Subject: Loading arms for our colleges' turning cells

Dear colleagues,

We buy equipment for the technical colleges of our region. Over the next few years they will set up turning cells in which trainees run a CNC lathe as a factory does, unattended between set-ups. For these we need a six-axis robot arm on its own floor stand, with a gripper, that takes the turned part out of the chuck and loads the next blank. We shall put 200 a year out to tender.

The arm must carry 6 kg at its flange and reach 1,400 mm from its upright axis to the centre of the wrist. The lathe spindles lie 1,000 mm above the floor. The conveyor stands in a different place in every college, so the arm should turn at least 150° to either side. The usual blank is sawn steel bar 65 mm across, up to 3 kg, held from outside. An exchange may take 10 seconds, not counting door and chuck, and the arm must come back to a taught point within ±0.1 mm. A part must not drop if the air or the power fails.

The stand may cover 700 × 700 mm of concrete floor. The whole machine may weigh 260 kg, which our lifting gear can handle. Expect coolant splash and fine chips, but no hosing down.

Tools must fit an ISO 9409-1-40-4-M6 flange. The control cabinet is a separate lot; its two cables end in size 16B industrial plugs. Air comes at 6 bar through a 6 mm tube. ISO 10218-1 applies.

College technicians must be able to change wearing parts and tools with ordinary hand tools. We are looking for a mid-priced machine: we compare price and upkeep together, and will pay neither for a premium robot nor for a cheap one that stands idle.

Kind regards,
Purchasing office, technical colleges

**Design reasoning**

**Loads and proportions**

1. **The worst pose is the arm straight out with 6 kg.** I estimate 28 kg for the upper arm, 13.7 for the elbow, 7.9 for the forearm and 1.9 for the wrist.
   - Gravity on axis 2 is 9.81 × (28×0.30 + 13.7×0.62 + 7.9×1.05 + 1.9×1.27 + 6×1.35) ≈ 350 Nm. On axis 3, with the levers 0.59 m shorter, it is about 100 Nm.
   - Acceleration is held to 12 rad/s². With some 32 kg m², that adds 385 Nm to axis 2.

2. **Lengths follow from the reach.** The shoulder is 150 mm forward, the upper arm is 590 mm, and the wrist lies 650 mm out and 130 mm up from the elbow: 150 + 590 + √(650² + 130²) = 1,403 mm. A 440 mm stand lifts the shoulder to 890 mm, near the spindle's height. A taller cast foot would do the same, but a sawn tube between two plates needs no pattern.

**Turning with the leads inside**

3. **Axis 1 is hollow.** A motor in line with a solid reducer is simpler, but the leads would then have to wind round the outside through 340°. I set the 750 W motor 60 mm aside. A 17:79 gear pair and a 32.54:1 hollow cycloidal reducer give 151:1. The motor gives 2.39 × 151 × 0.8 = 289 Nm rated and 865 Nm peak. About 46 kg m² at 12 rad/s² asks for 550 Nm.

4. **Motors 2 and 3 sit in line with their joints.** Motor 3 could stand at the shoulder and pull a linkage. That would save 3 kg at 0.59 m, or 17 Nm of 350, and cost a bar and its bearings. Axis 2 has 1.5 kW and 164:1; its reducer sets the limit at 412 Nm rated and 1,029 Nm peak, against 350 and 735, or some 880 when axis 3 speeds up with it. Axis 3 has 750 W and 137:1, with 245 Nm rated.

**Iron near the floor, aluminium far out**

5. **Base, turret and upper arm are ductile iron; elbow, forearm and wrist are A356.** Weight beyond the elbow costs torque at two joints. At 200 a year sand patterns pay and die-casting dies do not. The upper arm is a hollow section, 104 × 72 mm at mid-length with 8 mm walls. Peak torque over about 53,000 mm³ at the upper window gives 20 MPa, and a blow on the stop, 21 kN at 119 mm, under 50; ductile iron yields above 200, so casting and stiffness set the wall, not strength.

6. **The forearm hangs on its reducer's own crossed rollers.** A separate pair of bearings would lengthen the elbow's nose. The rollers see about 65 Nm at rest and an estimated 240 Nm when axes 1 to 3 accelerate together, against 258 Nm running. That margin is thin.

**A wrist held from one side**

7. **The wrist is carried by one cheek.** A fork is stiffer, but a second 32 mm cheek would have to clear the wrist's ring at 35 mm and reach about 70 mm to the right, where the forearm now ends at 48 mm. Strain-wave units of 50:1 drive axes 4 to 6, the first two through 20:32 belts. Hand and part, 4.6 kg at about 0.21 m, load axis 5 with 9.5 Nm of its 20.

**Leads, air and splash**

8. **Leads and tubes need slack at every joint.**
   - Under the base's deck, 1.08 m of loose loop takes 170°.
   - A conduit climbs outside the upper arm and enters the elbow.
   - Through axis 4 the leads run in an acetal liner, clear of the fast shaft.
   - Across axis 5 two flat leads wind on a spool, never under 16 mm of radius where they move.
   - The air tubes coil round axis 6, which limits it to one turn either way.
   - O-rings, lip seals and gaskets close the drives, the junction box, the elbow and the forearm. The turret's tray is drained, not sealed, so the leads in it are jacketed.

**Holding the part, and stopping the arm**

9. **A three-jaw air gripper closes on 60 to 72 mm.** Three jaws of 400 N at a friction of 0.25 hold 300 N, against an estimated 147 N in an emergency stop. A holding valve on the ports shuts the air in, and a pressure switch stops the arm. Once the air has leaked away, the spring holds 82 N against 29 N of weight.

10. **Axes 1 to 3 have mechanical stops just past their limits.** On axis 1 a soft 20 mm pin bends 8 mm at 19 kN, which takes 150 J; it is seen at a glance and drawn by its thread. Axes 2 and 3 meet polyurethane blocks.

**Making it at 200 a year**

- Large links: sand-cast and milled. Cores leave through openings that stay, such as the forearm's hatch opening and two windows in the upper arm.
- Pedestal, junction box, flat covers and clamps: laser-cut plate and sheet or sawn tube, bent or welded where needed.
- Flanges, liners and spool: turned. Gears: hobbed, case-hardened and ground on their seats.
- Belt guard: sintered nylon, because its combs and curved wall would need a costly tool.
- Bought: motors with brakes and absolute encoders, reducers, bearings, seals, belts, connectors, gripper and valves.

**Assembly and service**

1. Weld, ream and paint the pedestal.
2. Bolt reducer 1 under the turret, add the cable tube, and set the turret on the base.
3. Bolt the base to the pedestal; fit drives 1 and 2; hoist the upper arm on.
4. Build the elbow on the bench and bolt it on, then the forearm.
5. Build the wrist on the bench and bolt it into the cheek; add drive 5, belt, spool, flat leads and guard.
6. Draw in the harness with its contacts crimped on; fit the plug housings, the remaining covers and the box.
7. Grease, test earth and brakes, set zero with a 4 mm gauge plate, run in, fit the hand.

For belt 4, the leads part at two connectors and an air union in the elbow. For belt 5, the flat leads are unplugged and the guard lifts off over the spool. With its tubes and sensors taken off, the hand comes away by four M6 screws; about 30 mm is left between their heads and the gripper for a key.

**Check against the brief**

- 6 kg: met by calculation for the drives, with axis 2 at 85% of its rated torque; the forearm's rollers, at an estimated 240 of 258 Nm, are to be tested.
- Reach 1,400 mm: met, 1,403 mm. At spindle height it is 1,398 mm.
- Turn of 150° each way: met, 170°.
- 65 mm bar up to 3 kg: met for size, with 3.5 mm of clearance a side when open; the hold on 3 kg is to be tested.
- Turned part out of the chuck: missed below 60 mm as drawn. The fitted fingers take parts from 60 mm. A second set in the box, with its faces 2.5 mm further in, closes on 55 to 67 mm; open, it leaves only 1 mm a side round the 65 mm blank, so picking that up is to be tested. Below about 55 mm the fingers must be stepped, since the same hand loads the 65 mm blank next, for which it must open to some 67 mm, and its jaws span only 12 mm. The step's size and the way past it to the outer finger screw have to be worked out; the blank then sits in the front step alone, and its hold there has to be tested.
- Exchange in 10 s: to be tested. A quarter turn at 140°/s takes about 0.85 s. Full speed needs 4,400 rpm of motor 2 and 6,000 of motor 4, above the 3,000 at which they are rated, so motors 1 to 3 are bought for 4,500 rpm in short moves and motors 4 to 6 for 6,000.
- ±0.1 mm: to be tested.
- No dropped part: to be tested. Along the bar the grip suffices by calculation, but 3 kg of 65 mm bar is about 115 mm long and overhangs the fingers, and the friction is assumed.
- Floor area: met, 600 × 600 mm; the plugs reach about 130 mm beyond it at the back, above the floor.
- 260 kg: estimated at 231 kg, to be weighed.
- Splash and chips: to be tested, the drained tray first. What enters between turret and base, or by the open drain hole in the front of the turret's top, falls through the deck onto the loop of leads and finds no way out: an outlet at the base's foot has to be drawn.
- Tool flange, 16B plugs and 6 mm air tube: met, with four M6 on a 40 mm circle round a 25 mm bore, two 16B sockets and a 6 mm push-in inlet.
- ISO 10218-1: to be assessed together with the cabinet. An overrun at the forward end of axis 2 can bring the arm onto the floor or the stand before the block has made its stroke. Moving the block back far enough would cost the 1,400 mm, since forearm and hand can hang 905 mm below the elbow, 663 to the wrist and 242 on to the fingers' outer edge, and the shoulder stands at 890 mm. So we lay down for the cabinet that it watches axes 2 and 3 together and stops the arm while it can still brake clear of both. From full speed at 12 rad/s² that takes 19° of axis 2 and 21° of axis 3, besides the cabinet's own delay. How far the arm runs on its brakes alone, after a power cut, is to be measured before release.
- Hand tools: met for belts and hand, with hexagon keys of 2.5 to 5 mm and a 10 mm spanner; to be tried for the stop pin, which sits very tight, and for seals and leads.
- Middle price and upkeep: not costed; both have to be worked out before the tender.

The model shows only the fingers for 60 to 72 mm; the second set and the stepped ones are not yet in it.

design.py (build123d, millimetres) builds the pieces and their assembly, and ends with product, the parts list, where each made piece names the folder of its shop programs. Its other words: bodies: what moves as one, the first standing still; joins: how the copies of a body hold; joints: a tree, each at 0 in the pose drawn; stops: copies that meet at the end of a range; couples: gears, screws, belts and cables; cables: drawn only; order: each copy with the way it comes from, and how far; show: about six seconds of the product at work; stands: false if it is held, hung or bolted down; mounted: what a wall, door or bench holds; in_place: wound, tied or threaded where it sits; yearly: how many are made in a year; spec: the ratings, loads, sizes and flows of such a product; drives: what moves each axis; tools: tool points with their payload; unit: two parts of one bought reducer or screw. Part 1 of 5:

FILE: design.py
"""Six-axis lathe-tending arm, 6 kg and 1,400 mm, on its pedestal, with a three-jaw gripper."""

import functools
import math
from bisect import bisect
from collections import namedtuple
from itertools import accumulate

from build123d import *


# ---- Axes
STAND_H = 440
SHOULDER_Y, SHOULDER_Z = 150, 450
ARM_L = 590
FOREARM_Z, FOREARM_L = 130, 650
FLANGE_Y = 100
TURN, LEAN, FOLD, TILT = -11, 32, 4, 15

# ---- Shop sizes
STOCK, DRAFT, BLEND = 3, 1.1, 4  # machining stock, draft and inside radius of castings
FIT = 0.04  # comes off every spigot
LEAD, BREAK = 1, 0.3  # lead-in chamfer, and what is broken off a cut edge that a hand meets
DOWEL_PLAY = 0.5  # either way along a dowel's slot
SHEET = 2
GASKET, GASKET_GAP = 1, 0.8  # free and squeezed
CORD, GROOVE_W, GROOVE_H = 2, 3, 1.5  # O-rings and their face grooves
PITCH = {3: 0.5, 4: 0.7, 5: 0.8, 6: 1, 8: 1.25, 10: 1.5, 12: 1.75, 16: 2}
CORE = {3: 2.5, 4: 3.3, 5: 4.2, 6: 5, 8: 6.8, 10: 8.5, 12: 10.2}
CLEAR = {3: 3.4, 4: 4.5, 5: 5.5, 6: 6.6, 8: 9, 10: 11, 16: 18}
SINK = {3: 6, 4: 8, 5: 9.5}
HEAD = {3: 5.5, 4: 7, 5: 8.5, 6: 10, 8: 13, 10: 16, 16: 24}
KEY = {3: 2.5, 4: 3, 5: 4, 6: 5, 8: 6, 10: 8, 16: 14}
WASHER, NUT = (17, 30, 3), (24, 14.8, 16)  # M16
SEALING_WASHER = (5.3, 12, 1.5)  # M5
NOTCH_W, NOTCH_DEPTH, NOTCH_L = 4, 3, 8  # zero notches

# ---- Bought drives
Key = namedtuple("Key", "w out length screw depth")  # DIN 6885, h9 with its flanks bearing in a JS9 keyway, and the thread in the shaft's end
KEY_19, KEY_8, PULLEY_KEY = Key(6, 2.5, 22, 5, 15), Key(3, 1.2, 14, 3, 9), Key(3, 1.2, 18, 3, 9)
Servo = namedtuple("Servo", "side spigot_d spigot_h pcd screw holes flange_t shaft_d shaft_l bearing_d stator_l brake_l encoder_l encoder_side plug_d plug_l key")
MOTOR_1 = Servo(80, 70, 3, 90, 6, 4, 8, 19, 35, 42, 115, 45, 40, 78, 20, 20, KEY_19)
MOTOR_2 = Servo(110, 95, 5, 130, 8, 4, 13, 19, 55, 47, 104, 40, 54, 84, 30, 72, KEY_19)
MOTOR_3 = Servo(80, 70, 3, 90, 6, 4, 8, 19, 35, 42, 72, 32, 26, 78, 18, 14, KEY_19)
MOTOR_4 = Servo(40, 30, 2.5, 46, 4, 2, 6, 8, 25, 22, 62, 32, 24, 39, 12, 10, PULLEY_KEY)
MOTOR_5 = Servo(40, 30, 2.5, 46, 4, 2, 6, 8, 25, 22, 48, 30, 23, 39, 10, 10, PULLEY_KEY)
MOTOR_6 = MOTOR_5._replace(key=KEY_8)
SOCKET_2_H, TIE_BOLTS_2 = 12, (97, 58)  # on motor 2: the square foot of a plug, and the heads behind the brake
Rollers = namedtuple("Rollers", "bore d start end")
Reducer = namedtuple("Reducer", "flange_d body_d out_d hollow_d length flange_at flange_t case_n case_pcd case_screw out_n out_pcd out_screw out_depth rollers", defaults=(None,))
REDUCER_1 = Reducer(222, 182, 150, 48, 74, 24, 28, 8, 202, 10, 9, 120, 10, 18)  # cycloidal 50C
REDUCER_2 = Reducer(159, 130, 112, 34, 65, 22, 20, 16, 147, 6, 9, 88, 10, 21)  # cycloidal 42N
REDUCER_3 = Reducer(133, 108, 92, 34, 62, 22, 18, 16, 123, 5, 9, 70, 8, 17)  # cycloidal 25N
REDUCER_4 = Reducer(107, 86, 70, 21, 40, 14, 12, 12, 99, 4, 8, 54, 5, 12, Rollers(78, 91, 15, 25))  # strain wave 25, hollow, with the large output bearing
REDUCER_5 = Reducer(82, 64, 50, 19, 30, 6, 10, 8, 72, 4, 8, 38, 4, 8, Rollers(48, 58, 9, 14))  # strain wave 17, hollow
REDUCER_6 = Reducer(73, 56, 42, 0, 32, 16, 8, 6, 65, 4, 8, 35, 3, 8, Rollers(40, 50, 9, 14))  # strain wave 14
RATIO_1, RATIO_2, RATIO_3, RATIO_WAVE = 32.54, 164.07, 137, 50
PILOT, WAVE_PILOT = 4, 2  # how deep an output sits in its link
WAVE_HUB_D, WAVE_HUB_H, WAVE_FACE, WAVE_END_T = 38, 6, 4, 2  # the pulley's hub; how far the case lies behind the output; the end wall of generator 6
CASE_5_RING_Z, CASE_6_RING_Z, MOTOR_6_RING = 9, 28, 32

# ---- Pedestal
FLOOR_W, FLOOR_T, ANCHOR_PITCH, ANCHOR_H = 600, 15, 530, 48
COLUMN_W, COLUMN_WALL, COLUMN_R = 200, 8, 20
TOP_W, TOP_T, VENT_D = 390, 15, 60

# ---- Base
FOOT_W, FOOT_T, FOOT_R, FOOT_PITCH, FOOT_SEAT, FOOT_SEAT_D = 336, 22, 28, 280, 20, 34
DRUM_R, DRUM_H, DRUM_WALL = 161, 174, 9
NECK_W, NECK_Y, NECK_H = 220, -212, 160
NECK_WINDOW = (-70, 70, 20, 120, 15)
DECK_Z, DECK_T, BOSS_R = 92, 12, 84
CARRIER_1_Z, CARRIER_1_GRIP, CARRIER_1_SPOT_D, DECK_HOLE_D = 92, 16, 144, 80
STOP_1_R, STOP_BOSS_W, STOP_BOSS_Z, STOP_SLEEVE_D, STOP_LUG_W, STOP_LUG_R = 182, 48, 150, 28, 28, 196
PULL_M, PULL_L = 10, 18  # the thread by which the stop pin is drawn
WAY_1_ANGLE, WAY_1_Z, WAY_1_D, WAY_1_RING, WAY_1_RIB = 20, 84, 8, 10, (24, 6)  # the grease way under reducer 1, and the rib that it is drilled in
SLACK_R, SLACK_Z = 130, 16  # the harness's loop under the deck
NECK_PLUG_AT, INLET_AT, INLET_TUBE = (-49, -190), (-170, 42), 6
TUBE_D, TUBE_BORE, TUBE_FLANGE_D, TUBE_FLANGE_T, TUBE_PCD, TUBE_TOP, TUBE_LINER_BORE = 40, 36, 72, 5, 60, 210, 32
TUBE_PILOT_H, TUBE_RING, TUBE_RING_Z = 10, 45, 3

# ---- Junction box
BOX_W, BOX_Z0, BOX_Z1, BOX_Y = 284, 10, 170, -303
BACK_T, BACK_EDGE, PILLAR_PITCH, PILLAR_AF, PILLAR_THREAD = 4, 2, (256, 130), 8, 8
BOX_FOAM_W, BOX_FOAM_T, BOX_FOAM_GAP = 10, 3, 2  # wide, free and squeezed
GRIP_AT, GRIP_D, GRIP_L, GRIP_THREAD, GRIP_NUT, BUNDLE_D = (44, 50), 40, 26, 14, (46, 7), 30  # the harness's gland
EARTH_AT, EARTH_M, STUD_AT, STUD_L, LUG_T, LUG_REACH, LUG_H, LUG_SEAT_D = ((-24, 137), (24, 137)), 5, (-105, -262), 12, 1, 8, 12, 24
PLUG_X, PLUG_Z = (-85, -12), 87
PLUG_CUTOUT, PLUG_HOLES = (35, 86), (32, 103)  # size 16B bulkhead housing
HOOD_W, HOOD_H, SOCKET_L, SOCKET_INSERT, HOOD_L, HOOD_GLAND_L = 43, 94, 29, 14, 95, 128
BOARD_X, BOARD_W, BOARD_H, BOARD_T, BOARD_HOLES, STANDOFF_D, STANDOFF_L = 102, 44, 100, 1.6, (36, 92), 4.2, 16
BOARD_R, BOARD_PLUG_Y, BATTERY_X, BATTERY_EARS = 2, 34, -115, 70

# ---- Turret
SKIRT_Z, SKIRT_R, TOP_Z, TOP_WALL = 176, 160, 232, 13
TRAY_R, TRAY_Z0, TRAY_Z1, TRAY_WALL, POST_D, LID_T = 225, 193, 270, 7, 15, 3
TRAY_CORNERS = [(206, -3, 12), (TRAY_R, 32, 30), (205, 128, 26), (64, 128, 12), (64, -60, 14), (28, -102, 50), (-73, -102, 6), (-73, -70, 12), (-112, -86, 12), (-106, -130, 20), (-78, -156, 20)]
TRAY_ARC = (-109, -21)  # where the tray's arc begins and ends
TRAY_POSTS = [(-97, -112), (-60, -204), (56, -206), (178, -118), (212, 34), (128, 116), (56, -86)]
GLAND_1, GLAND_D, GLAND_PITCH, GLAND_BORE, GLAND_L, CONDUIT_D = (180, 96), 32, 1.5, 26, 36, 34
VALVE_AT, VALVE_TURN, VALVE_PITCH, VALVE_HOLE_D = (82, -160), 38, 46, 20
RING_R, RING_X0, RING_X1, RING_RECESS_D, RING_BEAD_W, RING_BEAD_H = 90, -24, 78, 164, 12, 2.5
BRACKET_Y0, BRACKET_WALL = 80, 12
GUARD_X, GUARD_TOP, CROSS_TOP, GUARD_EAR, GUSSET_TOP = -126, 345, 385, [(-25, 320), (-1, 320), (-3, 356, 8), (-23, 356, 8)], (37, 417)
MARK_ANGLE, MARK_PAD = 175, (SKIRT_R - 6, SKIRT_R + 5, -9, 9, 3)
RING_BOSS_X, RING_BOSS_W, RING_BOSS_Z, EYE_Y, EYE_M, EYE_L = 14, 24, SHOULDER_Z + RING_R + 2, 128, 12, 21
TURRET_EARTH_AT = (118, 52)
MODULE, PINION_TEETH, WHEEL_TEETH, BACKLASH, MOTOR_1_ANGLE = 1.25, 17, 79, 0.08, -115
MOTOR_1_Z, MOTOR_2_X, CARRIER_2_X = 249, -16, 84
SUN_D, SUN_BORE, SUN_TOP, SUN_PCD = 82, 43, 176, 70
WHEEL_Z0, WHEEL_W, WHEEL_SHOULDER_D = 174, 14, 54
BEARING_1, BEARING_1_Z, BEARING_1_FLOAT = (50, 65, 7), 190, 0.5  # 6810, pressed on its hub and free in an H7 seat
BUSH_D, BUSH_Z, BUSH_H = 36, 214, 12
SEAL_1, SEAL_1_Z = (40, 52, 7), 199
PINION_Z0, PINION_W, PINION_NECK_D, PINION_NECK_L, SLEEVE_D, SLEEVE_GAP = 173, 16, 17, 13, 31, 5
PINION_BEARING, PINION_BOSS_D, PINION_BOSS_Z = (25, 42, 9), 66, 199  # 6905, pressed on the pinion and free in an H7 bore
KEYWAY_R, KEYWAY_RELIEF = 12.3, 3  # DIN 6885
CHAMBER_2_D, CHAMBER_2_X, SHAFT_HOLE_D = 112, 2, 40
Buffer = namedtuple("Buffer", "r w t shoulder")  # a block at r from its axis, w wide, squeezed along t; its steel back lies on a cast shoulder of that thickness
BUFFER_2, BUFFER_3, BUFFER_H, BUFFER_GRIP, BUFFER_BACK = Buffer(119, 50, 56, 20), Buffer(108, 28, 26, 16), 16, 8, 14
LIMITS_2, LIMITS_3, OVERRUN = (-85, 155), (-70, 150), 1.5  # axis 2 from upright, axis 3 from square; how far past them a lug meets its buffer

# ---- Upper arm: rows of (along, front to back, left to right face, fullness, parting)
ARM_MID, HUB_R, HEAD_R = 128, 86, 72
ARM_ROWS = [(-HUB_R, -HUB_R, HUB_R, 96, 164, (3.5, 6), ARM_MID), (4, -HUB_R, HUB_R, 96, 164, (3.5, 6), ARM_MID), (60, -76, 76, 96, 165, (3.5, 6), ARM_MID),
            (130, -61, 61, 96, 166, (3.5, 5), ARM_MID), (220, -54, 54, 97, 169, (4, 4.5), ARM_MID), (340, -52, 52, 101, 173, (4, 4.5), ARM_MID),
            (450, -53, 53, 103, 176, (4, 4.5), ARM_MID), (520, -61, 61, 104, 176, (4, 5), ARM_MID), (ARM_L - 4, -HEAD_R, HEAD_R, 106, 176, (4, 6), ARM_MID),
            (ARM_L + HEAD_R, -HEAD_R, HEAD_R, 106, 176, (4, 6), ARM_MID)]
ARM_ROOM = [(84, -58, 58, 105, 156, (4, 6.5), ARM_MID), (130, -53, 53, 104, 158, (4, 6.5), ARM_MID), (220, -46, 46, 105, 161, (4.5, 6), ARM_MID),
            (340, -44, 44, 109, 165, (4.5, 6), ARM_MID), (450, -45, 45, 111, 168, (4.5, 6), ARM_MID), (502, -48, 48, 112, 168, (4.5, 6), ARM_MID)]  # fuller than the skin, for an even wall
WINDOWS, WINDOW_W, WINDOW_L, WINDOW_R = (208, 375), 50, 78, 18
HUB_X, HUB_BOSS_R, HEAD_X, HEAD_RELIEF_R = 80, 80, 118, 77
Dish = namedtuple("Dish", "z floor d seat cover_d pcd")
HUB_DISH, HEAD_DISH = Dish(0, 102, 120, 154, 148, 136), Dish(ARM_L, 138, 94, 167, 120, 108)
Lug = namedtuple("Lug", "z start end half")  # from the axis at z along the arm; its flanks point at the axis, half degrees either way
HUB_LUG, HEAD_LUG = Lug(0, 92, 142, 15), Lug(ARM_L, -88, -140, 13)
ARM_EARTH_Z, ARM_EARTH_X, ARM_EARTH_WALL = 112, 164, 8
CLAMPS, CLAMP_X, CLAMP_PITCH, CLAMP_T, CLAMP_REACH = ((14, 168), (-18, 420)), 184, 28, 5, 48
STRAP_T, STRAP_W, STRAP_PITCH, STRAP_L, STRAP_BORE = 1.5, 20, 62, 76, 38
STRAP_LINER_D, STRAP_LINER_L, TIE_Z, TIE_W, TIE_T, TIE_TAIL = 39, 50, 188, 8, 1.5, 14
BOND_D, BOND_AT = 4, 6  # an earth lead, and where it leaves the liner, from its lower end

# ---- Elbow
ELBOW_W, ELBOW_TOP, ELBOW_REAR, ELBOW_LEFT, COVER_WALL = 148, 194, -82, -106, 4
ELBOW_SECTION = [(-ELBOW_W / 2, -90), (ELBOW_W / 2, -90), (ELBOW_W / 2, 145, 8), (38, ELBOW_TOP, 8), (-38, ELBOW_TOP - 1.5, 8), (-ELBOW_W / 2, 145, 8)]
ELBOW_CHIN = [(ELBOW_REAR, -15, 12), (-44, -80, 25), (45, -80, 55)]
ELBOW_SIDE = [(ELBOW_REAR + 28, ELBOW_TOP + 18), (ELBOW_REAR, ELBOW_TOP - 10, 10), *ELBOW_CHIN, (179, 121), (179, ELBOW_TOP + 18)]
ELBOW_BULGE = [(ELBOW_REAR, 52, 12), *ELBOW_CHIN, (81, -26, 20), (59, 52, 20)]
PLATE_X, BULKHEAD_Y, CHIN_Z, SEAM = 60, 112, 20, 1
HOOD_FOAM_T, HOOD_FOAM_GAP, COVER_HOLE_D = 4, 2.8, 8  # the foam and the wide holes take up the scatter of two sand castings
ELBOW_RING_R, ELBOW_RING_X, CARRIER_3_X, MOTOR_3_X = 74, 116, 122, 34
HAUNCH_X, HAUNCH_R, HAUNCH = 40, 12, [(36, -36), (96, 44, 20), (BULKHEAD_Y + 2, 44), (BULKHEAD_Y + 2, 146), (88, 146, 10), (76, 92, 30), (10, 50)]
NOSE_R, NOSE_Y, OUTPUT_4_Y, SEAT_4_Y, MOTOR_4_ANGLE = 62, 183, 173, 111, 20
SEAL_4 = (90, 110, 10)
GLAND_2, PAD_X = (52, 120), 78
COUPLER_Y, COUPLER_L, COUPLER_H, COUPLER_EARS, COUPLER_WAY_H = -10, 44, 14, 54, 10
COUPLERS, UNION_PITCH = ((130, 18), (148, 16), (111, 18)), 9  # height and width of the power connector, the encoder connector and the air union
ELBOW_EARTH_AT, EARTH_PAD = (14, 86), 2
SMALL_TEETH, LARGE_TEETH, BELT_PITCH, BELT_W, BELT_4_L, BELT_5_L = 20, 32, 5, 9, 250, 400  # HTD 5M
PITCH_LINE, TOOTH_GAP_D, TOOTH_DEPTH, BELT_OUT = 0.57, 3.2, 2.2, 16.5
PULLEY_BORE, PULLEY_PCD, PULLEY_PILOT, PULLEY_WEB, PULLEY_W = 21, 30, 1.5, 5, 11
MOTOR_PLATE, MOTOR_PLATE_HOLES, MOTOR_PLATE_SLIDE = (76, 50, 5), (62, 28), 3
FLANGE_4_T, FLANGE_4_GRIP, FLANGE_4_POCKET_D, FLANGE_4_PILOT_D, FLANGE_4_PILOT_H = 10, 8, 66, 74, 3
SMALL_HUB_D, SMALL_HUB_Z, SET_SCREW_Z, SET_SCREW_L = 22, 3.5, 7, 6
LINER_4, LINER_5, LINER_COLLAR, BARB = (19, 16.5, 64, FLANGE_4_GRIP, 24), (17.5, 11, 63, 6, 30), 2, 0.3  # outside, bore, length, the wall that it grips, collar

# ---- Forearm: rows of (along, right to left side, bottom to top, fullness, parting)
ROOT_Y, ROOT_GRIP, ROOT_R, ROOT_PAIR, FLUTE_FLOOR, FLUTE_W, FLUTE_R, FLUTE_END = 194, 10, 53, 14, 48, 30, 4.5, 345
FOREARM_ROWS = [(ROOT_Y - 2 * STOCK, -NOSE_R, NOSE_R, -NOSE_R, NOSE_R, 2, 0), (224, -NOSE_R, NOSE_R, -NOSE_R, NOSE_R, 2, 0), (265, -56, 56, -56, 56, 2, 0), (315, -48, 48, -48, 48, 2, 0),
                (375, -46, 46, -46, 46, 2, 0), (430, -45, 54, -48, 48, 3, 0), (475, -45, 60, -50, 50, 4, 0), (510, -45, 60, -50, 50, 4, 0), (566, -45, 60, -50, 50, 4, 0)]
FOREARM_ROOM = [(140, -29, 29, -29, 29, 2, 0), (185, -29, 29, -29, 29, 2, 0), (208, -29, 29, -29, 29, 2, 0), (245, -41, 41, -41, 41, 2, 0), (315, -41, 41, -41, 41, 2, 0), (375, -39, 39, -39, 39, 2, 0),
                (430, -36, 45, -41, 41, 3, 0), (475, -35, 48, -43, 43, 4, 0), (510, -35, 48, -43, 43, 4, 0), (559, -35, 48, -43, 43, 4, 0)]
CHEEK_R, CHEEK_Y0, CHEEK_X0, CHEEK_X1, POCKET_R, SEAT_5_X, OUTPUT_5_X = 52, 457, -72, -40, 43, -60, -36
SIDE_COVER_H, SIDE_COVER_GRIP, SIDE_SCREW_R = 28, 6, 48
HATCH, HATCH_WINDOW, HATCH_X = (442, 554, -41, 41, 30), (460, 541, -26, 26, 12), 48
CABLE_WINDOW = (440, 472, -14, 14, 10)
AIR_Y, AIR_X, AIR_Z = 452, (-14, 8), 53
BELT_GUARD_Y, BELT_GUARD_R, BELT_GUARD_H, BELT_GUARD_T, BELT_GUARD_STEP, BELT_GUARD_FLOOR = 478, 40.5, 26, 2, 540, 24.5
BELT_GUARD_LEGS, LEG_D, COMBS, COMB_H, COMB_PITCH, COMB_Z = (108, 68, 535), 11, (492, 520), 4.3, 7, 31
WRIST_LEADS, FLAT_T, FLAT_W, SENSOR_LEAD_D = (5, 4), 2, 8, 3  # power and encoder lead of motors 5 and 6, the flat leads across axis 5, the hand's lead
WRIST_PLUG_Y, WRIST_PLUG, WRIST_PLUG_EARS = 560, (28, 24, 9.5), 58
SPOOL_R, SPOOL_RIM_R, SPOOL_ROOM_R, SPOOL_T, SPOOL_GAP = 16, 35.3, 36, 1.5, FLAT_W + 1
ENTRY_ANGLE, ENTRY_L, ENTRY_GRIP, ENTRY_HORN_R = 30, 54, 14, 30  # the flat leads' way into the spool's room
SENSOR_GLAND_AT = (478, 14)
CLIP_5_Y, CLIP_6_X, CLIP_6_Y, CLIP_GRIP, CLIP_H, CLIP_TUBES = 547.5, 35, 47, 3, 7, ((8, 4), (12.2, 4), (16, SENSOR_LEAD_D))

# ---- Wrist and gripper
WRIST_X0, WRIST_X1, WRIST_SEAT_X, WRIST_SEAT_D, WRIST_DISC_R, WRIST_RING_R = -38, -23, -30, 32, 30, 37
WRIST_TAIL_X, WRIST_TAPER, WRIST_NOSE_R = -28, (-15, 5), 26  # the arm is thick from its screws to the ring and thin at its tail, where the flat leads lie
STOPPER_X, STOPPER_L, LINER_SCREW_R, LINER_SLOT_W, LINER_SLOT_L = -31, 8, 12, 5, 9.5
MOTOR_6_Y, OUTPUT_6_Y = 38, 84
MOTOR_6_FACE_X, MOTOR_6_FACE_R = -22.5, 2  # where the motor's face runs out into the arm, and with what radius
TOOL_D, TOOL_PCD, TOOL_RECESS_D, TOOL_RECESS_H = 50, 40, 25, 8  # ISO 9409-1-40-4-M6
BRACKET_X0, BRACKET_X1, BRACKET_X2, BRACKET_T, BRACKET_W, BRACKET_L, BRACKET_PILOT_H, BRACKET_CORNER = -27, 21, 33, 22, 56, 134, 3, 14
BRACKET_HUB_D, BRACKET_HUB_H = 52, 12
GRIPPER_Y, GRIPPER_D, GRIPPER_H, GRIPPER_PCD, JAW_W, JAW_TOP, JAW_STROKE = 100, 80, 60, 44, 14, 63, 3
PORTS, PORT_R, PORT_OUT, PORT_REACH = (10, 24), 39, 9, 17
HOLDING_H, HOLDING_END, SWITCH_Z, SWITCH_L, PORT_THREAD = 16, 12, 37, 20, 4  # the holding valve and its pressure switch
SENSOR_ANGLE, SENSOR_Z, SENSOR, SENSOR_SCREW_AT = 130, 33, (20, 8, 6), 5
FINGER_R0, FINGER_R1, FINGER_R2, FINGER_T, FINGER_H, FINGER_HOLES = 12, 33, 42, 8, 46, (17, 26)
FINGER_LEAD, FINGER_LEAD_ANGLE, TEETH_Z, TEETH, TEETH_PITCH, TEETH_DEPTH, JAW_SLEEVE = 3, 30, 15, 13, 2, 0.8, (4.2, 6, 5)


# ---- Places
UP, DOWN, RIGHT, LEFT, FRONT, BACK = Vector(0, 0, 1), Vector(0, 0, -1), Vector(1, 0, 0), Vector(-1, 0, 0), Vector(0, 1, 0), Vector(0, -1, 0)


def facing(way, x=0, y=0, z=0, across=None):
    """A plane at x, y, z that looks along way."""
    return Plane((x, y, z), across or (FRONT if way.X else RIGHT), way)


def polar(r, degrees):
    return r * math.cos(math.radians(degrees)), r * math.sin(math.radians(degrees))


def on(plane, points, height=0):
    return [plane.from_local_coords((u, v, height)) for u, v in points]


def circle(count, pcd, start=0):
    return [polar(pcd / 2, start + 360 * k / count) for k in range(count)]


def grid(w, h, u=0, v=0):
    return [(u + a * w / 2, v + b * h / 2) for a, b in ((-1, -1), (1, -1), (1, 1), (-1, 1))]


def rect(u0, u1, v0, v1, r=0):
    return [(u0, v0, r), (u1, v0, r), (u1, v1, r), (u0, v1, r)]


def oblong(w, h, r=0, u=0, v=0):
    return rect(u - w / 2, u + w / 2, v - h / 2, v + h / 2, r)


def pitch_r(teeth):
    return teeth * BELT_PITCH / (2 * math.pi)


def centres(belt_l):
    """The distance of the two pulleys for a belt of that length."""
    free = belt_l - math.pi * (pitch_r(LARGE_TEETH) + pitch_r(SMALL_TEETH))
    return (free + math.sqrt(free**2 - 8 * (pitch_r(LARGE_TEETH) - pitch_r(SMALL_TEETH)) ** 2)) / 4


# One frame a link; the arm points along +y.
WORLD = Location()
BASE = Pos(0, 0, STAND_H)
TURRET = BASE * Rot(0, 0, TURN)
ARM = TURRET * Pos(0, SHOULDER_Y, SHOULDER_Z) * Rot(-LEAN, 0, 0)
ELBOW = ARM * Pos(0, 0, ARM_L) * Rot(-FOLD, 0, 0)
FOREARM = ELBOW * Pos(0, 0, FOREARM_Z)
WRIST = FOREARM * Pos(0, FOREARM_L, 0) * Rot(TILT, 0, 0)
HAND = WRIST * Pos(0, FLANGE_Y, 0)

# A reducer's plane is its output face and looks to its input; a motor's is its flange and looks along the shaft.
UNIT_1 = facing(UP, z=CARRIER_1_Z)
CASE_2, CARRIER_2 = facing(LEFT, CARRIER_2_X, SHOULDER_Y, SHOULDER_Z), facing(LEFT, CARRIER_2_X)
CASE_3, CARRIER_3 = facing(LEFT, CARRIER_3_X), facing(LEFT, CARRIER_3_X, 0, ARM_L)
CASE_4, OUTPUT_4 = facing(BACK, 0, OUTPUT_4_Y, FOREARM_Z), facing(BACK, 0, OUTPUT_4_Y)
CASE_5, OUTPUT_5 = facing(LEFT, OUTPUT_5_X, FOREARM_L), facing(LEFT, OUTPUT_5_X)
UNIT_6 = facing(BACK, 0, OUTPUT_6_Y)
MOTOR_1_XY = polar(MODULE * (PINION_TEETH + WHEEL_TEETH) / 2, MOTOR_1_ANGLE)
PINION_TURN = 180 + 180 / PINION_TEETH + MOTOR_1_ANGLE * (1 + WHEEL_TEETH / PINION_TEETH)  # puts its teeth into the wheel's gaps
SEAT_1 = facing(DOWN, *MOTOR_1_XY, MOTOR_1_Z, LEFT)
SEAT_2 = facing(RIGHT, MOTOR_2_X, SHOULDER_Y, SHOULDER_Z, BACK)
SEAT_3 = facing(RIGHT, MOTOR_3_X, across=BACK)
BELT_4_WAY = DOWN.rotate(Axis.Y, MOTOR_4_ANGLE)
SEAT_4 = facing(FRONT, *(Vector(0, SEAT_4_Y - MOTOR_PLATE[2], FOREARM_Z) + BELT_4_WAY * centres(BELT_4_L)), BELT_4_WAY)
MOTOR_5_Y = FOREARM_L - centres(BELT_5_L)
SEAT_5 = facing(LEFT, SEAT_5_X, MOTOR_5_Y, 0, BACK)
SEAT_6 = facing(FRONT, 0, MOTOR_6_Y, 0, UP)
BOX_FACE, BACK_FACE = facing(BACK, y=BOX_Y), facing(BACK, y=NECK_Y)
GRIP = facing(FRONT, GRIP_AT[0], NECK_Y, GRIP_AT[1], UP)
SHOULDER, NOSE, AXIS_4 = facing(RIGHT, 0, SHOULDER_Y, SHOULDER_Z), facing(FRONT, z=FOREARM_Z), facing(FRONT)
SLOPE = math.tan(math.radians(DRAFT))
INLET = Plane((NECK_W / 2 - (INLET_AT[1] + STOCK) * SLOPE, *INLET_AT), FRONT, RIGHT + UP * SLOPE)
BOX_EARTHS, STUD_SEAT = [facing(BACK, x, NECK_Y - BACK_T, z) for x, z in EARTH_AT], facing(UP, *STUD_AT, BOX_Z0 + SHEET)
TURRET_EARTH = facing(UP, *TURRET_EARTH_AT, TOP_Z)
ARM_EARTH, ELBOW_EARTH = facing(RIGHT, ARM_EARTH_X, 0, ARM_EARTH_Z, UP), facing(LEFT, PLATE_X - EARTH_PAD, *ELBOW_EARTH_AT)
COUPLER_SEATS = [facing(LEFT, PLATE_X, COUPLER_Y, z) for z, _ in COUPLERS]
SET_SCREWS = [facing(RIGHT, MOTOR_4.shaft_d / 2 + PULLEY_KEY.out, 0, SET_SCREW_Z), facing(FRONT, 0, MOTOR_4.shaft_d / 2, SET_SCREW_Z)]  # at their tips
BELT_GUARD, WRIST_PLUG_SEAT = facing(LEFT, SEAT_5_X), facing(LEFT, SEAT_5_X - BELT_GUARD_FLOOR, WRIST_PLUG_Y)
LINER_5_SEAT, SPOOL = facing(LEFT, WRIST_SEAT_X, across=UP), facing(LEFT, SEAT_5_X - BELT_GUARD_FLOOR + SPOOL_T, across=UP)
SPOOL_SCREW = facing(LEFT, 0.1 - LINER_5[0] / 2, 0, SPOOL_T + SPOOL_GAP / 2)
SENSOR_GLAND = facing(RIGHT, HATCH_X + GASKET_GAP + SHEET, *SENSOR_GLAND_AT)
CLIPS = [facing(RIGHT, HATCH_X + GASKET_GAP + SHEET, CLIP_5_Y), facing(RIGHT, CLIP_6_X, CLIP_6_Y)]
BOX_MID, BOX_H, PILLAR_L = (BOX_Z0 + BOX_Z1) / 2, BOX_Z1 - BOX_Z0, NECK_Y - BACK_T - BOX_Y - SHEET
LID = facing(UP, z=TRAY_Z1)
VALVE = facing(UP, *VALVE_AT, TRAY_Z1 + LID_T, RIGHT.rotate(Axis.Z, VALVE_TURN))
GRIPPER = facing(LEFT, BRACKET_X1, GRIPPER_Y)
JAW_ANGLES = (0, 120, 240)
PORT_PLANES = [facing(FRONT, 0, PORT_R, z, LEFT) for z in PORTS]
SWITCH = facing(LEFT, -PORT_REACH, PORT_R + PORT_OUT, SWITCH_Z)
SENSOR_SEAT = Plane((*polar(PORT_R, SENSOR_ANGLE), SENSOR_Z), UP, (*polar(1, SENSOR_ANGLE), 0))
ARM_LOFT, FOREARM_LOFT = facing(RIGHT, across=UP), facing(UP, across=FRONT)


def flange_top(r):
    return r.flange_at + r.flange_t


def motor_holes(m):
    return circle(m.holes, m.pcd, 45)


def case_holes(r):
    return circle(r.case_n, r.case_pcd, 180 / r.case_n)


def out_holes(r):
    return circle(r.out_n, r.out_pcd, 180 + 180 / r.out_n)


def out_dowel(r):
    return [polar(r.out_pcd / 2, 180)]


def motor_l(m):
    return m.stator_l + m.brake_l + m.encoder_l


def inward(r):
    """The radius that turns from a circle of radius r toward its centre, and then into its axis."""
    return r / (1 + math.sqrt(2))


def stop_planes(centre, b, lug, limits):
    """The shoulders of the two buffers that a lug meets past its limits, which count from upright; x points to the lug."""
    planes = []
    for side, limit in zip((-1, 1), limits):
        angle = limit + side * (OVERRUN + lug.half)
        out, ahead = UP.rotate(Axis.X, -angle), FRONT.rotate(Axis.X, -angle) * side
        planes.append(Plane(centre + out * b.r + ahead * (b.t + BUFFER_BACK), -ahead, RIGHT))
    return planes


RING_6_Y, PINION_BEARING_Z = OUTPUT_6_Y - flange_top(REDUCER_6), PINION_Z0 + PINION_W + PINION_NECK_L
# Stretched out with 6 kg at full speed, links, rotor and gravity bring 150 J to the stop of axis 1, 270 J to one of axis 2 and 60 J to one of axis 3.
# The stop pin takes that by bending 8 mm at 19 kN; it stands outside the drum, where it is seen, and is drawn out by its thread.
# Squeezed to half, a block takes 300 J at 21 kN on axis 2 and 78 J at 12 kN on axis 3; its screw lies behind it, in the steel back.
STOPS_2 = stop_planes(Vector(RING_X1, SHOULDER_Y, SHOULDER_Z), BUFFER_2, HUB_LUG, LIMITS_2)
STOPS_3 = stop_planes(Vector(PAD_X, 0, 0), BUFFER_3, HEAD_LUG, [180 + limit for limit in LIMITS_3])

# An axis stands at zero when a 4 mm gauge plate drops into the notches of both its links; the wrist's notch serves axes 5 and 6.
Notch = namedtuple("Notch", "plane r depth", defaults=(NOTCH_L,))  # cut down from the plane, at r along its x
MARK_WAY = RIGHT.rotate(Axis.Z, MARK_ANGLE)
BASE_NOTCH, SKIRT_NOTCH = Notch(facing(UP, z=DRUM_H, across=MARK_WAY), DRUM_R - 3), Notch(facing(DOWN, z=SKIRT_Z, across=MARK_WAY), MARK_PAD[1])
RING_2_NOTCH, HUB_NOTCH = Notch(SHOULDER.offset(RING_X1), RING_R), Notch(facing(LEFT, HUB_X), HUB_BOSS_R - 1)
HEAD_NOTCH, RING_3_NOTCH = Notch(facing(LEFT, HEAD_X, 0, ARM_L), HEAD_R), Notch(facing(RIGHT, ELBOW_RING_X), ELBOW_RING_R)
NOSE_NOTCH, FLANGE_4_NOTCH = Notch(NOSE.offset(NOSE_Y), NOSE_R), Notch(AXIS_4.offset(ROOT_Y), NOSE_R, FLANGE_4_T + 0.5)
CHEEK_NOTCH, WRIST_NOTCH, TOOL_NOTCH = Notch(facing(RIGHT, CHEEK_X1, FOREARM_L), CHEEK_R), Notch(facing(FRONT, y=RING_6_Y, across=LEFT), WRIST_RING_R), Notch(facing(FRONT, across=LEFT), TOOL_D / 2)


# ---- Screws and dowels
class Screws(namedtuple("Screws", "name frame way spots size grip length through kind", defaults=(0, "ISO4762"))):
    """Spots lie on the tapped face, way points to the heads; through is the thickness that is tapped right through."""

    @property
    def thread(self):
        return self.through or math.ceil(self.length - self.grip + 2 * PITCH[self.size])

    @property
    def deep(self):
        return self.through or math.ceil(self.thread + 2 * PITCH[self.size])


def motor_screws(name, frame, seat, m, length, through=0):
    return Screws(name, frame, -seat.z_dir, on(seat, motor_holes(m)), m.screw, m.flange_t, length, through)


def case_screws(name, frame, unit, r, length):
    return Screws(name, frame, -unit.z_dir, on(unit, case_holes(r), flange_top(r)), r.case_screw, r.flange_t, length)


def out_screws(name, frame, unit, r, grip, length):
    return Screws(name, frame, -unit.z_dir, on(unit, out_holes(r)), r.out_screw, grip, length)


def dish_screws(name, dish):
    return Screws(name, ARM, RIGHT, on(facing(RIGHT, dish.seat, 0, dish.z), circle(4, dish.pcd, 45)), 4, SHEET, 8, kind="ISO7380")


def pulley_screws(name, frame, case, r):
    return Screws(name, frame, case.z_dir, on(case, circle(4, PULLEY_PCD, 45), r.length + WAVE_HUB_H), 3, PULLEY_WEB, 10)


def hood_screw(name, a, b, share):
    """Through the elbow cover's drafted wall, on the stretch of its outline from a to b."""
    a, b = Vector(COVER_SCREW_X, *a[:2]), Vector(COVER_SCREW_X, *b[:2])
    out = (b - a).cross(RIGHT).normalized()
    inside = a + (b - a) * share - out * (COVER_WALL + (ELBOW_W / 2 - COVER_SCREW_X) * SLOPE)
    return Screws(name, ELBOW, (out + LEFT * SLOPE).normalized(), [inside], 5, COVER_WALL + SEALING_WASHER[2], 16, kind="ISO7380")


def buffer_screws(name, frame, stops):
    """They only keep the blocks in place; the shoulders take the blow."""
    return Screws(name, frame, RIGHT, [stop.from_local_coords((BUFFER_BACK / 2, 0, 0)) for stop in stops], 5, BUFFER_GRIP, 16)


def earth_screw(name, frame, plane, through=0):
    return Screws(name, frame, plane.z_dir, [plane.origin], EARTH_M, LUG_T, 8, through)


COVER_SCREW_X, COVER_LUG = 46, 20
PLATE_SLOTS = grid(MOTOR_PLATE_HOLES[1], MOTOR_PLATE_HOLES[0])
SIDE_HOLES = [(CHEEK_Y0 - SIDE_SCREW_R, 0), *[(y, z) for y in (CHEEK_Y0, (CHEEK_Y0 + FOREARM_L) / 2, FOREARM_L) for z in (-SIDE_SCREW_R, SIDE_SCREW_R)], (FOREARM_L + SIDE_SCREW_R, 0)]
ROOT_HOLES = [Vector(ROOT_R, ROOT_Y, side * ROOT_PAIR / 2).rotate(Axis.Y, a) for a in (0, 90, 180, 270) for side in (-1, 1)]

ANCHORS = on(Plane.XY, grid(ANCHOR_PITCH, ANCHOR_PITCH))
FOOT_BOLTS = Screws("Foot bolt", BASE, UP, on(Plane.XY, grid(FOOT_PITCH, FOOT_PITCH)), 16, FOOT_SEAT, 55)
BACK_SCREWS = Screws("Back plate screw", BASE, BACK, on(BACK_FACE, grid(176, 90, 0, 73)), 6, BACK_T, 16, 14)
EARTH_SCREWS = Screws("Earth screw", BASE, BACK, on(BACK_FACE, EARTH_AT), EARTH_M, BACK_T + LUG_T, 16, BACK_SCREWS.through)
PILLARS = Screws("Pillar", BASE, BACK, on(BACK_FACE, grid(*PILLAR_PITCH, 0, BOX_MID), BACK_T), 5, 0, PILLAR_THREAD, BACK_T)
BOX_SCREWS = Screws("Box screw", BASE, BACK, [p + BACK * PILLAR_L for p in PILLARS.spots], 5, SHEET + SEALING_WASHER[2], 12, kind="ISO7380")
SOCKET_SCREWS = Screws("Socket screw", BASE, BACK, on(BOX_FACE, [p for x in PLUG_X for p in grid(*PLUG_HOLES, x, PLUG_Z)]), 4, 5, 14)
BOARD_SCREWS = Screws("Board screw", BASE, BACK, on(BACK_FACE, grid(*BOARD_HOLES, BOARD_X, BOX_MID), STANDOFF_L), 3, BOARD_T, 8)
BATTERY_SCREWS = Screws("Battery screw", BASE, BACK, on(BACK_FACE, [(BATTERY_X, BOX_MID + s * BATTERY_EARS / 2) for s in (-1, 1)], BACK_T), 3, 3, 8, BACK_T)
CARRIER_1_SCREWS = out_screws("Carrier 1 screw", BASE, UNIT_1, REDUCER_1, CARRIER_1_GRIP, 30)
TUBE_SCREWS = Screws("Tube screw", BASE, DOWN, on(UNIT_1, circle(4, TUBE_PCD, 45)), 5, TUBE_FLANGE_T, 12)
CASE_1_SCREWS = case_screws("Case 1 screw", TURRET, UNIT_1, REDUCER_1, 45)
WHEEL_SCREWS = Screws("Wheel screw", TURRET, UP, on(Plane.XY, circle(6, SUN_PCD), SUN_TOP), 4, 7, 12)
PINION_SCREW = Screws("Pinion screw", TURRET, DOWN, on(SEAT_1, [(0, 0)], MOTOR_1.shaft_l), 5, MOTOR_1_Z - MOTOR_1.shaft_l - PINION_Z0, 55)
MOTOR_1_SCREWS = motor_screws("Motor 1 screw", TURRET, SEAT_1, MOTOR_1, 18)
MOTOR_2_SCREWS = motor_screws("Motor 2 screw", TURRET, SEAT_2, MOTOR_2, 25)
CASE_2_SCREWS = case_screws("Case 2 screw", TURRET, CASE_2, REDUCER_2, 30)
INPUT_2_SCREW = Screws("Input 2 screw", TURRET, RIGHT, on(SEAT_2, [(0, 0)], MOTOR_2.shaft_l), 5, 35, 45)
BUFFER_2_SCREWS = buffer_screws("Buffer 2 screw", TURRET, STOPS_2)
TURRET_EARTH_SCREW = earth_screw("Turret earth screw", TURRET, TURRET_EARTH, TOP_WALL)
ARM_EARTH_SCREW = earth_screw("Arm earth screw", ARM, ARM_EARTH, ARM_EARTH_WALL + 1)
EYEBOLT = Screws("Eyebolt", TURRET, UP, [Vector(RING_BOSS_X, EYE_Y, RING_BOSS_Z)], EYE_M, 0, EYE_L)  # DIN 580, screwed in only to hoist the folded arm
LID_SCREWS = Screws("Turret cover screw", TURRET, UP, on(LID, TRAY_POSTS), 5, LID_T, 12, kind="ISO7380")
VALVE_SCREWS = Screws("Valve screw", TURRET, UP, on(VALVE, [(s * VALVE_PITCH / 2, 0) for s in (-1, 1)]), 3, 22, 25, LID_T)
CARRIER_2_SCREWS = out_screws("Carrier 2 screw", ARM, CARRIER_2, REDUCER_2, HUB_DISH.floor - CARRIER_2_X, 35)
CARRIER_3_SCREWS = out_screws("Carrier 3 screw", ARM, CARRIER_3, REDUCER_3, HEAD_DISH.floor - CARRIER_3_X, 30)
HUB_SCREWS, HEAD_SCREWS = dish_screws("Hub cover screw", HUB_DISH), dish_screws("Head cover screw", HEAD_DISH)
CLAMP_SCREWS = Screws("Clamp plate screw", ARM, RIGHT, on(Plane.YZ, [(y, z + s * CLAMP_PITCH / 2) for y, z in CLAMPS for s in (-1, 1)], CLAMP_X), 6, CLAMP_T, 14)
STRAP_SCREWS = Screws("Strap screw", ARM, RIGHT, on(Plane.YZ, [(y - CLAMP_REACH + s * STRAP_PITCH / 2, z) for y, z in CLAMPS for s in (-1, 1)], CLAMP_X + CLAMP_T), 5, STRAP_T, 8, CLAMP_T)
CASE_3_SCREWS = case_screws("Case 3 screw", ELBOW, CASE_3, REDUCER_3, 30)
MOTOR_3_SCREWS = motor_screws("Motor 3 screw", ELBOW, SEAT_3, MOTOR_3, 20)
INPUT_3_SCREW = Screws("Input 3 screw", ELBOW, RIGHT, on(SEAT_3, [(0, 0)], MOTOR_3.shaft_l), 5, 45, 55)
BUFFER_3_SCREWS = buffer_screws("Buffer 3 screw", ELBOW, STOPS_3)
ELBOW_EARTH_SCREW = earth_screw("Elbow earth screw", ELBOW, ELBOW_EARTH)
COUPLER_SCREWS = Screws("Connector screw", ELBOW, LEFT, on(Plane.YZ, [(COUPLER_Y + s * COUPLER_EARS / 2, z) for z, _ in COUPLERS for s in (-1, 1)], PLATE_X), 3, 2.5, 8)
REAR_SCREW, CHIN_SCREW = hood_screw("Elbow rear screw", *ELBOW_SIDE[1:3], 0.37), hood_screw("Elbow chin screw", *ELBOW_CHIN[:2], 0.4)
SIDE_SCREWS = Screws("Elbow side screw", ELBOW, LEFT, on(Plane.YZ, [(101, 41), (101, 131)], COVER_WALL - ELBOW_W / 2), 5, REAR_SCREW.grip, 16, 12, "ISO7380")
CASE_4_SCREWS = case_screws("Case 4 screw", ELBOW, CASE_4, REDUCER_4, 20)
PULLEY_4_SCREWS = pulley_screws("Pulley 4 screw", ELBOW, CASE_4, REDUCER_4)
MOTOR_4_SCREWS = motor_screws("Motor 4 screw", ELBOW, SEAT_4, MOTOR_4, 10, MOTOR_PLATE[2])
PLATE_4_SCREWS = Screws("Plate 4 screw", ELBOW, BACK, on(SEAT_4, PLATE_SLOTS, MOTOR_PLATE[2]), 4, MOTOR_PLATE[2], 12)
OUTPUT_4_SCREWS = out_screws("Output 4 screw", FOREARM, OUTPUT_4, REDUCER_4, FLANGE_4_GRIP, 18)
ROOT_SCREWS = Screws("Forearm screw", FOREARM, FRONT, ROOT_HOLES, 5, ROOT_GRIP, 18, FLANGE_4_T)
CASE_5_SCREWS = Screws("Case 5 screw", FOREARM, LEFT, on(CASE_5, case_holes(REDUCER_5), flange_top(REDUCER_5)), 4, OUTPUT_5_X - flange_top(REDUCER_5) - SEAT_5_X, 14)
PULLEY_5_SCREWS = pulley_screws("Pulley 5 screw", FOREARM, CASE_5, REDUCER_5)
MOTOR_5_SCREWS = motor_screws("Motor 5 screw", FOREARM, SEAT_5, MOTOR_5, 10, MOTOR_PLATE[2])
PLATE_5_SCREWS = Screws("Plate 5 screw", FOREARM, LEFT, on(SEAT_5, PLATE_SLOTS), 4, MOTOR_PLATE[2], 12)
SIDE_COVER_SCREWS = Screws("Side cover screw", FOREARM, LEFT, on(Plane.YZ, SIDE_HOLES, CHEEK_X0), 4, SIDE_COVER_GRIP + GASKET_GAP, 14)
HATCH_SCREWS = Screws("Hatch screw", FOREARM, RIGHT, on(Plane.YZ, grid(52, 68, 498), HATCH_X), 4, SHEET + GASKET_GAP, 10, kind="ISO7380")
BELT_GUARD_SCREWS = Screws("Belt guard screw", FOREARM, LEFT, on(BELT_GUARD, grid(*BELT_GUARD_LEGS)), 4, 4, 10)
WRIST_PLUG_SCREWS = Screws("Wrist connector screw", FOREARM, LEFT, on(WRIST_PLUG_SEAT, circle(2, WRIST_PLUG_EARS, 90)), 3, 2.5, 10)
LINER_SCREW = Screws("Liner screw", WRIST, RIGHT, on(LINER_5_SEAT, [(-LINER_SCREW_R, 0)]), 3, LINER_COLLAR, 6, LINER_5[3])
CLIP_5_SCREW = Screws("Forearm clip screw", FOREARM, RIGHT, [Vector(HATCH_X, CLIP_5_Y, 0)], 4, HATCH_SCREWS.grip + CLIP_GRIP, 12)
CLIP_6_SCREW = Screws("Wrist clip screw", WRIST, RIGHT, [CLIPS[1].origin], 4, CLIP_GRIP, 10)
OUTPUT_5_SCREWS = out_screws("Output 5 screw", WRIST, OUTPUT_5, REDUCER_5, WRIST_SEAT_X - OUTPUT_5_X, 12)
CASE_6_SCREWS = case_screws("Case 6 screw", WRIST, UNIT_6, REDUCER_6, 16)
MOTOR_6_SCREWS = motor_screws("Motor 6 screw", WRIST, SEAT_6, MOTOR_6, 12)
INPUT_6_SCREW = Screws("Input 6 screw", WRIST, FRONT, on(SEAT_6, [(0, 0)], MOTOR_6.shaft_l), KEY_8.screw, WAVE_END_T, 8)
OUTPUT_6_SCREWS = out_screws("Output 6 screw", WRIST, UNIT_6, REDUCER_6, FLANGE_Y - TOOL_RECESS_H - OUTPUT_6_Y, 14)
TOOL_SCREWS = Screws("Tool screw", HAND, FRONT, on(facing(FRONT), circle(4, TOOL_PCD, 45)), 6, BRACKET_T, 30)
GRIPPER_SCREWS = Screws("Gripper screw", HAND, RIGHT, on(GRIPPER, circle(3, GRIPPER_PCD, 60)), 5, BRACKET_X2 - BRACKET_X1, 20)

SENSOR_SCREW = Screws("Jaw sensor screw", HAND * GRIPPER.location, SENSOR_SEAT.z_dir, on(SENSOR_SEAT, [(SENSOR_SCREW_AT, 0)]), 3, SENSOR[2], 10)
FINGER_SCREWS = Screws("Finger screw", HAND, LEFT, on(GRIPPER, [polar(r, a) for a in JAW_ANGLES for r in FINGER_HOLES], JAW_TOP), 4, FINGER_T, 16)


class Dowels(namedtuple("Dowels", "name frame way spots d length")):
    """Half in each piece, pressed into the one that way points to."""

    @property
    def reamed(self):
        return self.length / 2 + 0.5


FOOT_DOWELS = Dowels("Foot dowel", BASE, DOWN, [Vector(s * FOOT_PITCH / 2, s * 100, 0) for s in (-1, 1)], 10, 20)
DOWEL_1 = Dowels("Carrier 1 dowel", BASE, UP, on(UNIT_1, out_dowel(REDUCER_1)), 8, 20)
DOWEL_2 = Dowels("Carrier 2 dowel", ARM, LEFT, on(CARRIER_2, out_dowel(REDUCER_2)), 8, 20)
DOWEL_3 = Dowels("Carrier 3 dowel", ARM, LEFT, on(CARRIER_3, out_dowel(REDUCER_3)), 6, 16)
DOWEL_4 = Dowels("Output 4 dowel", FOREARM, FRONT, on(OUTPUT_4, out_dowel(REDUCER_4)), 4, 12)
ROOT_DOWEL = Dowels("Forearm dowel", FOREARM, BACK, on(AXIS_4, [polar(ROOT_R, 45)], ROOT_Y), 4, 12)
DOWEL_5 = Dowels("Output 5 dowel", WRIST, LEFT, on(OUTPUT_5, out_dowel(REDUCER_5)), 3, 10)
DOWEL_6 = Dowels("Output 6 dowel", WRIST, BACK, on(UNIT_6, out_dowel(REDUCER_6)), 3, 10)
TOOL_DOWEL = Dowels("Tool dowel", HAND, FRONT, [Vector(0, 0, TOOL_PCD / 2)], 6, 12)
GRIPPER_DOWELS = Dowels("Gripper dowel", HAND, LEFT, on(GRIPPER, circle(2, GRIPPER_PCD, 90)), 4, 12)
CENTRING_DOWEL, CLOCKING_DOWEL = (GRIPPER_DOWELS._replace(spots=[spot]) for spot in GRIPPER_DOWELS.spots)
STOP_PIN = Dowels("Stop pin", BASE, DOWN, [Vector(0, STOP_1_R, STOP_BOSS_Z)], 20, 80)
STOP_HOLE = STOP_PIN._replace(d=STOP_PIN.d - 0.02)  # reamed undersize, so that every pin is tight
OUTPUT_DOWELS = dict(zip((REDUCER_1, REDUCER_2, REDUCER_3, REDUCER_4, REDUCER_5, REDUCER_6), (DOWEL_1, DOWEL_2, DOWEL_3, DOWEL_4, DOWEL_5, DOWEL_6)))

# Drain holes, by which the large castings are also screwed down for milling
DRAIN_D = 6.6
BASE_DRAINS = on(Plane.XY, circle(4, 230, 45), DECK_Z)
TRAY_DRAINS = on(Plane.XY, [polar(190, a) for a in (-100, -45, 15)], TRAY_Z0 + TRAY_WALL) + on(Plane.XY, [(-60, 115)], TOP_Z)
ARM_DRAINS = on(Plane.YZ, [(y, z + s * 18) for z, s in zip(WINDOWS, (1, -1)) for y in (-14, 14)], CLAMP_X)

# Each cycloidal reducer has one plug on its output side and one on its motor's, so that new grease drives the old right through it.
# Grease plugs, DIN 906 M10 x 1: where each sits, the way out, and how deep it is drilled
PLUG_M, PLUG_PITCH, PLUG_L = 10, 1, 8
WAY_1 = facing(UP, *polar(REDUCER_1.out_pcd / 2, WAY_1_ANGLE), across=RIGHT.rotate(Axis.Z, WAY_1_ANGLE))
WAY_1_L = DRUM_R - 1.5 - REDUCER_1.out_pcd / 2
GREASE_BASE = [(WAY_1.from_local_coords((WAY_1_L, 0, WAY_1_Z)), WAY_1.x_dir, WAY_1_L + WAY_1_D / 2 + 1)]
GREASE_TURRET = [(Vector(-70, 20, TOP_Z), UP, TOP_WALL), (Vector(RING_BOSS_X, SHOULDER_Y, RING_BOSS_Z), UP, 38)]
GREASE_ARM = [(Vector(HUB_DISH.floor, 0, 0), RIGHT, CARRIER_2_SCREWS.grip + 3), (Vector(HEAD_DISH.floor, 0, ARM_L), RIGHT, CARRIER_3_SCREWS.grip + 3)]
GREASE_ELBOW = [(Vector(PLATE_X + 7, ELBOW_REAR, 0), BACK, 34)]
GREASE_PLUGS = [(frame, spot, way) for frame, plugs in ((BASE, GREASE_BASE), (TURRET, GREASE_TURRET), (ARM, GREASE_ARM), (ELBOW, GREASE_ELBOW)) for spot, way, _ in plugs]
NECK_HOLES = [(Vector(*NECK_PLUG_AT, NECK_H), UP, DRUM_WALL + 4), (INLET.origin, INLET.z_dir, 14)]  # the same thread, for the plug in the neck and the air inlet


# ---- Features
ADD, CUT, KEEP = Mode.ADD, Mode.SUBTRACT, Mode.INTERSECT


def outline(points, inset=0):
    """A sketch from corners (u, v) or (u, v, radius); a sketch stays as it is."""
    with BuildSketch(mode=Mode.PRIVATE) as s:
        if isinstance(points, list):
            turn = sum(a[0] * b[1] - a[1] * b[0] for a, b in zip(points, points[1:] + points[:1]))
            Polygon(*[p[:2] for p in points[:: 1 if turn > 0 else -1]], align=None)
            for p in points:
                if len(p) > 2 and p[2]:
                    fillet(s.vertices().sort_by_distance((*p[:2], 0))[0], p[2])
        else:
            add(points)
        if inset:
            offset(amount=-inset)
    return s.sketch


def stadium(u0, u1, r):
    with BuildSketch(mode=Mode.PRIVATE) as s:
        with Locations(((u0 + u1) / 2, 0)):
            SlotCenterToCenter(u1 - u0, 2 * r) if u1 > u0 else Circle(r)
    return s.sketch


def two_circles(r0, r1, apart):
    """Two circles along u and the tangents between them."""
    a = math.degrees(math.acos((r0 - r1) / apart))
    (u0, v0), (u1, v1) = polar(r0, a), polar(r1, a)
    with BuildSketch(mode=Mode.PRIVATE) as s:
        with BuildLine():
            ThreePointArc((u0, v0), (-r0, 0), (u0, -v0))
            Line((u0, -v0), (apart + u1, -v1))
            ThreePointArc((apart + u1, -v1), (apart + r1, 0), (apart + u1, v1))
            Line((apart + u1, v1), (u0, v0))
        make_face()
    return s.sketch


def prism(points, plane, a, b, mode=ADD, draft=0, inset=0):
    """Extrudes an outline from height a to b above the plane; with draft it narrows toward b."""
    extrude(plane.offset(a) * outline(points, inset), abs(b - a), dir=plane.z_dir * math.copysign(1, b - a), taper=draft, mode=mode)


def drafted(points, plane, a, b, inset=0):
    """A block from height a to b that narrows toward b by the foundry's draft."""
    with BuildPart(mode=Mode.PRIVATE) as p:
        prism(points, plane, a, b, inset=inset)
        draft([f for f in p.faces() if abs(f.normal_at().dot(plane.z_dir)) < 0.5], Plane(plane.offset(a).origin, z_dir=plane.z_dir * math.copysign(1, b - a)), DRAFT)
    return p.part


def turned(profile, plane=Plane.XY, mode=ADD):
    """Revolves (radius, height) corners about the plane's normal."""
    revolve(Plane(plane.origin, plane.x_dir, -plane.y_dir) * outline(profile), Axis(plane.origin, plane.z_dir), mode=mode)


def rounds(spots, way, d, a, b, mode=CUT):
    """Round holes, or with ADD bosses, from a to b along way."""
    with Locations(*[Plane(spot + way * min(a, b), z_dir=way) for spot in spots]):
        Cylinder(d / 2, abs(b - a), align=(Align.CENTER, Align.CENTER, Align.MIN), mode=mode)


def disc(plane, d, a, b, mode=ADD):
    rounds([plane.origin], plane.z_dir, d, a, b, mode)


def post(plane, d, a, b, mode=ADD):
    """A cast boss, d across at b and wider toward a."""
    turned([(0, a), (d / 2 + abs(b - a) / 40, a), (d / 2, b), (0, b)], plane, mode)


def blend(p, r=BLEND):
    """Rounds the corners where the last feature meets the casting."""
    fillet(p.edges(Select.NEW), r)


def seat(plane, d, mouth, floor, lead=LEAD):
    """A bore with a lead-in at its mouth."""
    step = math.copysign(lead, floor - mouth)
    turned([(0, mouth), (d / 2 + lead, mouth), (d / 2, mouth + step), (d / 2, floor), (0, floor)], plane, CUT)


def clear(s, counterbore=0, depth=0):
    rounds(s.spots, s.way, CLEAR[s.size], -1, s.grip + 1)
    if counterbore:
        rounds(s.spots, s.way, counterbore, s.grip, s.grip + depth)


def tapped(s):
    rounds(s.spots, s.way, s.size, -s.thread, 0)
    if not s.through:
        rounds(s.spots, s.way, CORE[s.size], -s.deep, 0)


def reamed(d, way):
    """Blind dowel holes; the drill goes 1 further than the reamer."""
    rounds(d.spots, way, d.d, 0, d.reamed)
    rounds(d.spots, way, d.d - 0.2, 0, d.reamed + 1)


def slotted(d, centre):
    """A blind slot for a dowel that only clocks: its flanks bear, and it points to the spigot or dowel that centres."""
    prism(*dowel_slot(d, centre), 0, d.reamed, CUT)


def dowel_slot(d, centre):
    return stadium(-DOWEL_PLAY, DOWEL_PLAY, d.d / 2), Plane(d.spots[0], centre - d.spots[0], -d.way)


def groove(plane, bore, a, b):
    """The face groove for an O-ring of that bore."""
    turned(rect(bore / 2 - 0.5, bore / 2 - 0.5 + GROOVE_W, a, b), plane, CUT)


def motor_seat(plane, m, wall):
    seat(plane, m.spigot_d, 0, m.spigot_h + 1, 0.5)
    seat(plane, PINION_BEARING[1], m.spigot_h + 1, wall) if m is MOTOR_1 else disc(plane, SHAFT_HOLE_D, 0, wall, CUT)
    groove(plane, motor_ring(m), 0, GROOVE_H)


def motor_ring(m):
    return m.spigot_d + 4


def case_ring(r):
    return r.body_d + 3


def carrier_ring(r):
    """Lies inside the screws, so that no grease reaches their holes."""
    return r.out_pcd - r.out_screw - 12


def grease_holes(plugs):
    for spot, way, depth in plugs:
        rounds([spot], way, PLUG_M, -PLUG_L - 2, 2)
        rounds([spot], way, PLUG_M - PLUG_PITCH, -depth - 1, 0)


def notch(n):
    prism(stadium(n.r - NOTCH_DEPTH + NOTCH_W / 2, n.r + 6, NOTCH_W / 2), n.plane, -n.depth, 0, CUT)


def stop_boss(stop, b, back):
    """A buffer's plinth, from back up, and its shoulder, both with their stock."""
    w = b.w / 2 + 2
    prism(rect(-b.shoulder, BUFFER_BACK + b.t, -w, w, 5), stop, back, STOCK)
    prism([(-b.shoulder, -w, 5), (STOCK, -w), (STOCK, w), (-b.shoulder, w, 5)], stop, 0, BUFFER_H + STOCK)


def stop_floor(b):
    return rect(0, BUFFER_BACK + b.t + 6, -b.w / 2 - 11, b.w / 2 + 11, 8.5)


def stop_seat(stop, b):
    prism(stop_floor(b), stop, 0, BUFFER_H + STOCK, CUT)
    prism(rect(-b.shoulder - 1, 1, -b.w, b.w), stop, BUFFER_H, BUFFER_H + STOCK, CUT)


def gear_outline(teeth, first=0):
    """Involute teeth of 20 degrees; the first lies at that angle."""
    r, a = MODULE * teeth / 2, math.radians(20)
    base, root, tip = r * math.cos(a), r - 1.25 * MODULE, r + MODULE
    roll = lambda x: math.tan(math.acos(base / x)) - math.acos(base / x)
    half = lambda x: math.degrees((math.pi * MODULE / 2 - BACKLASH) / (2 * r) + roll(r) - roll(max(x, base)))
    radii = [max(base, root) + (tip - max(base, root)) * k / 3 for k in range(4)]
    with BuildSketch(mode=Mode.PRIVATE) as s:
        with BuildLine():
            for k in range(teeth):
                mid = first + 360 * k / teeth
                for side in (-1, 1):
                    Spline(*[polar(x, mid + side * half(x)) for x in radii])
                    if root < base:
                        Line(polar(root, mid + side * half(root)), polar(base, mid + side * half(base)))
                Line(polar(tip, mid - half(tip)), polar(tip, mid + half(tip)))
                Line(polar(root, mid + half(root)), polar(root, mid + 360 / teeth - half(root)))
        make_face()
    return s.sketch
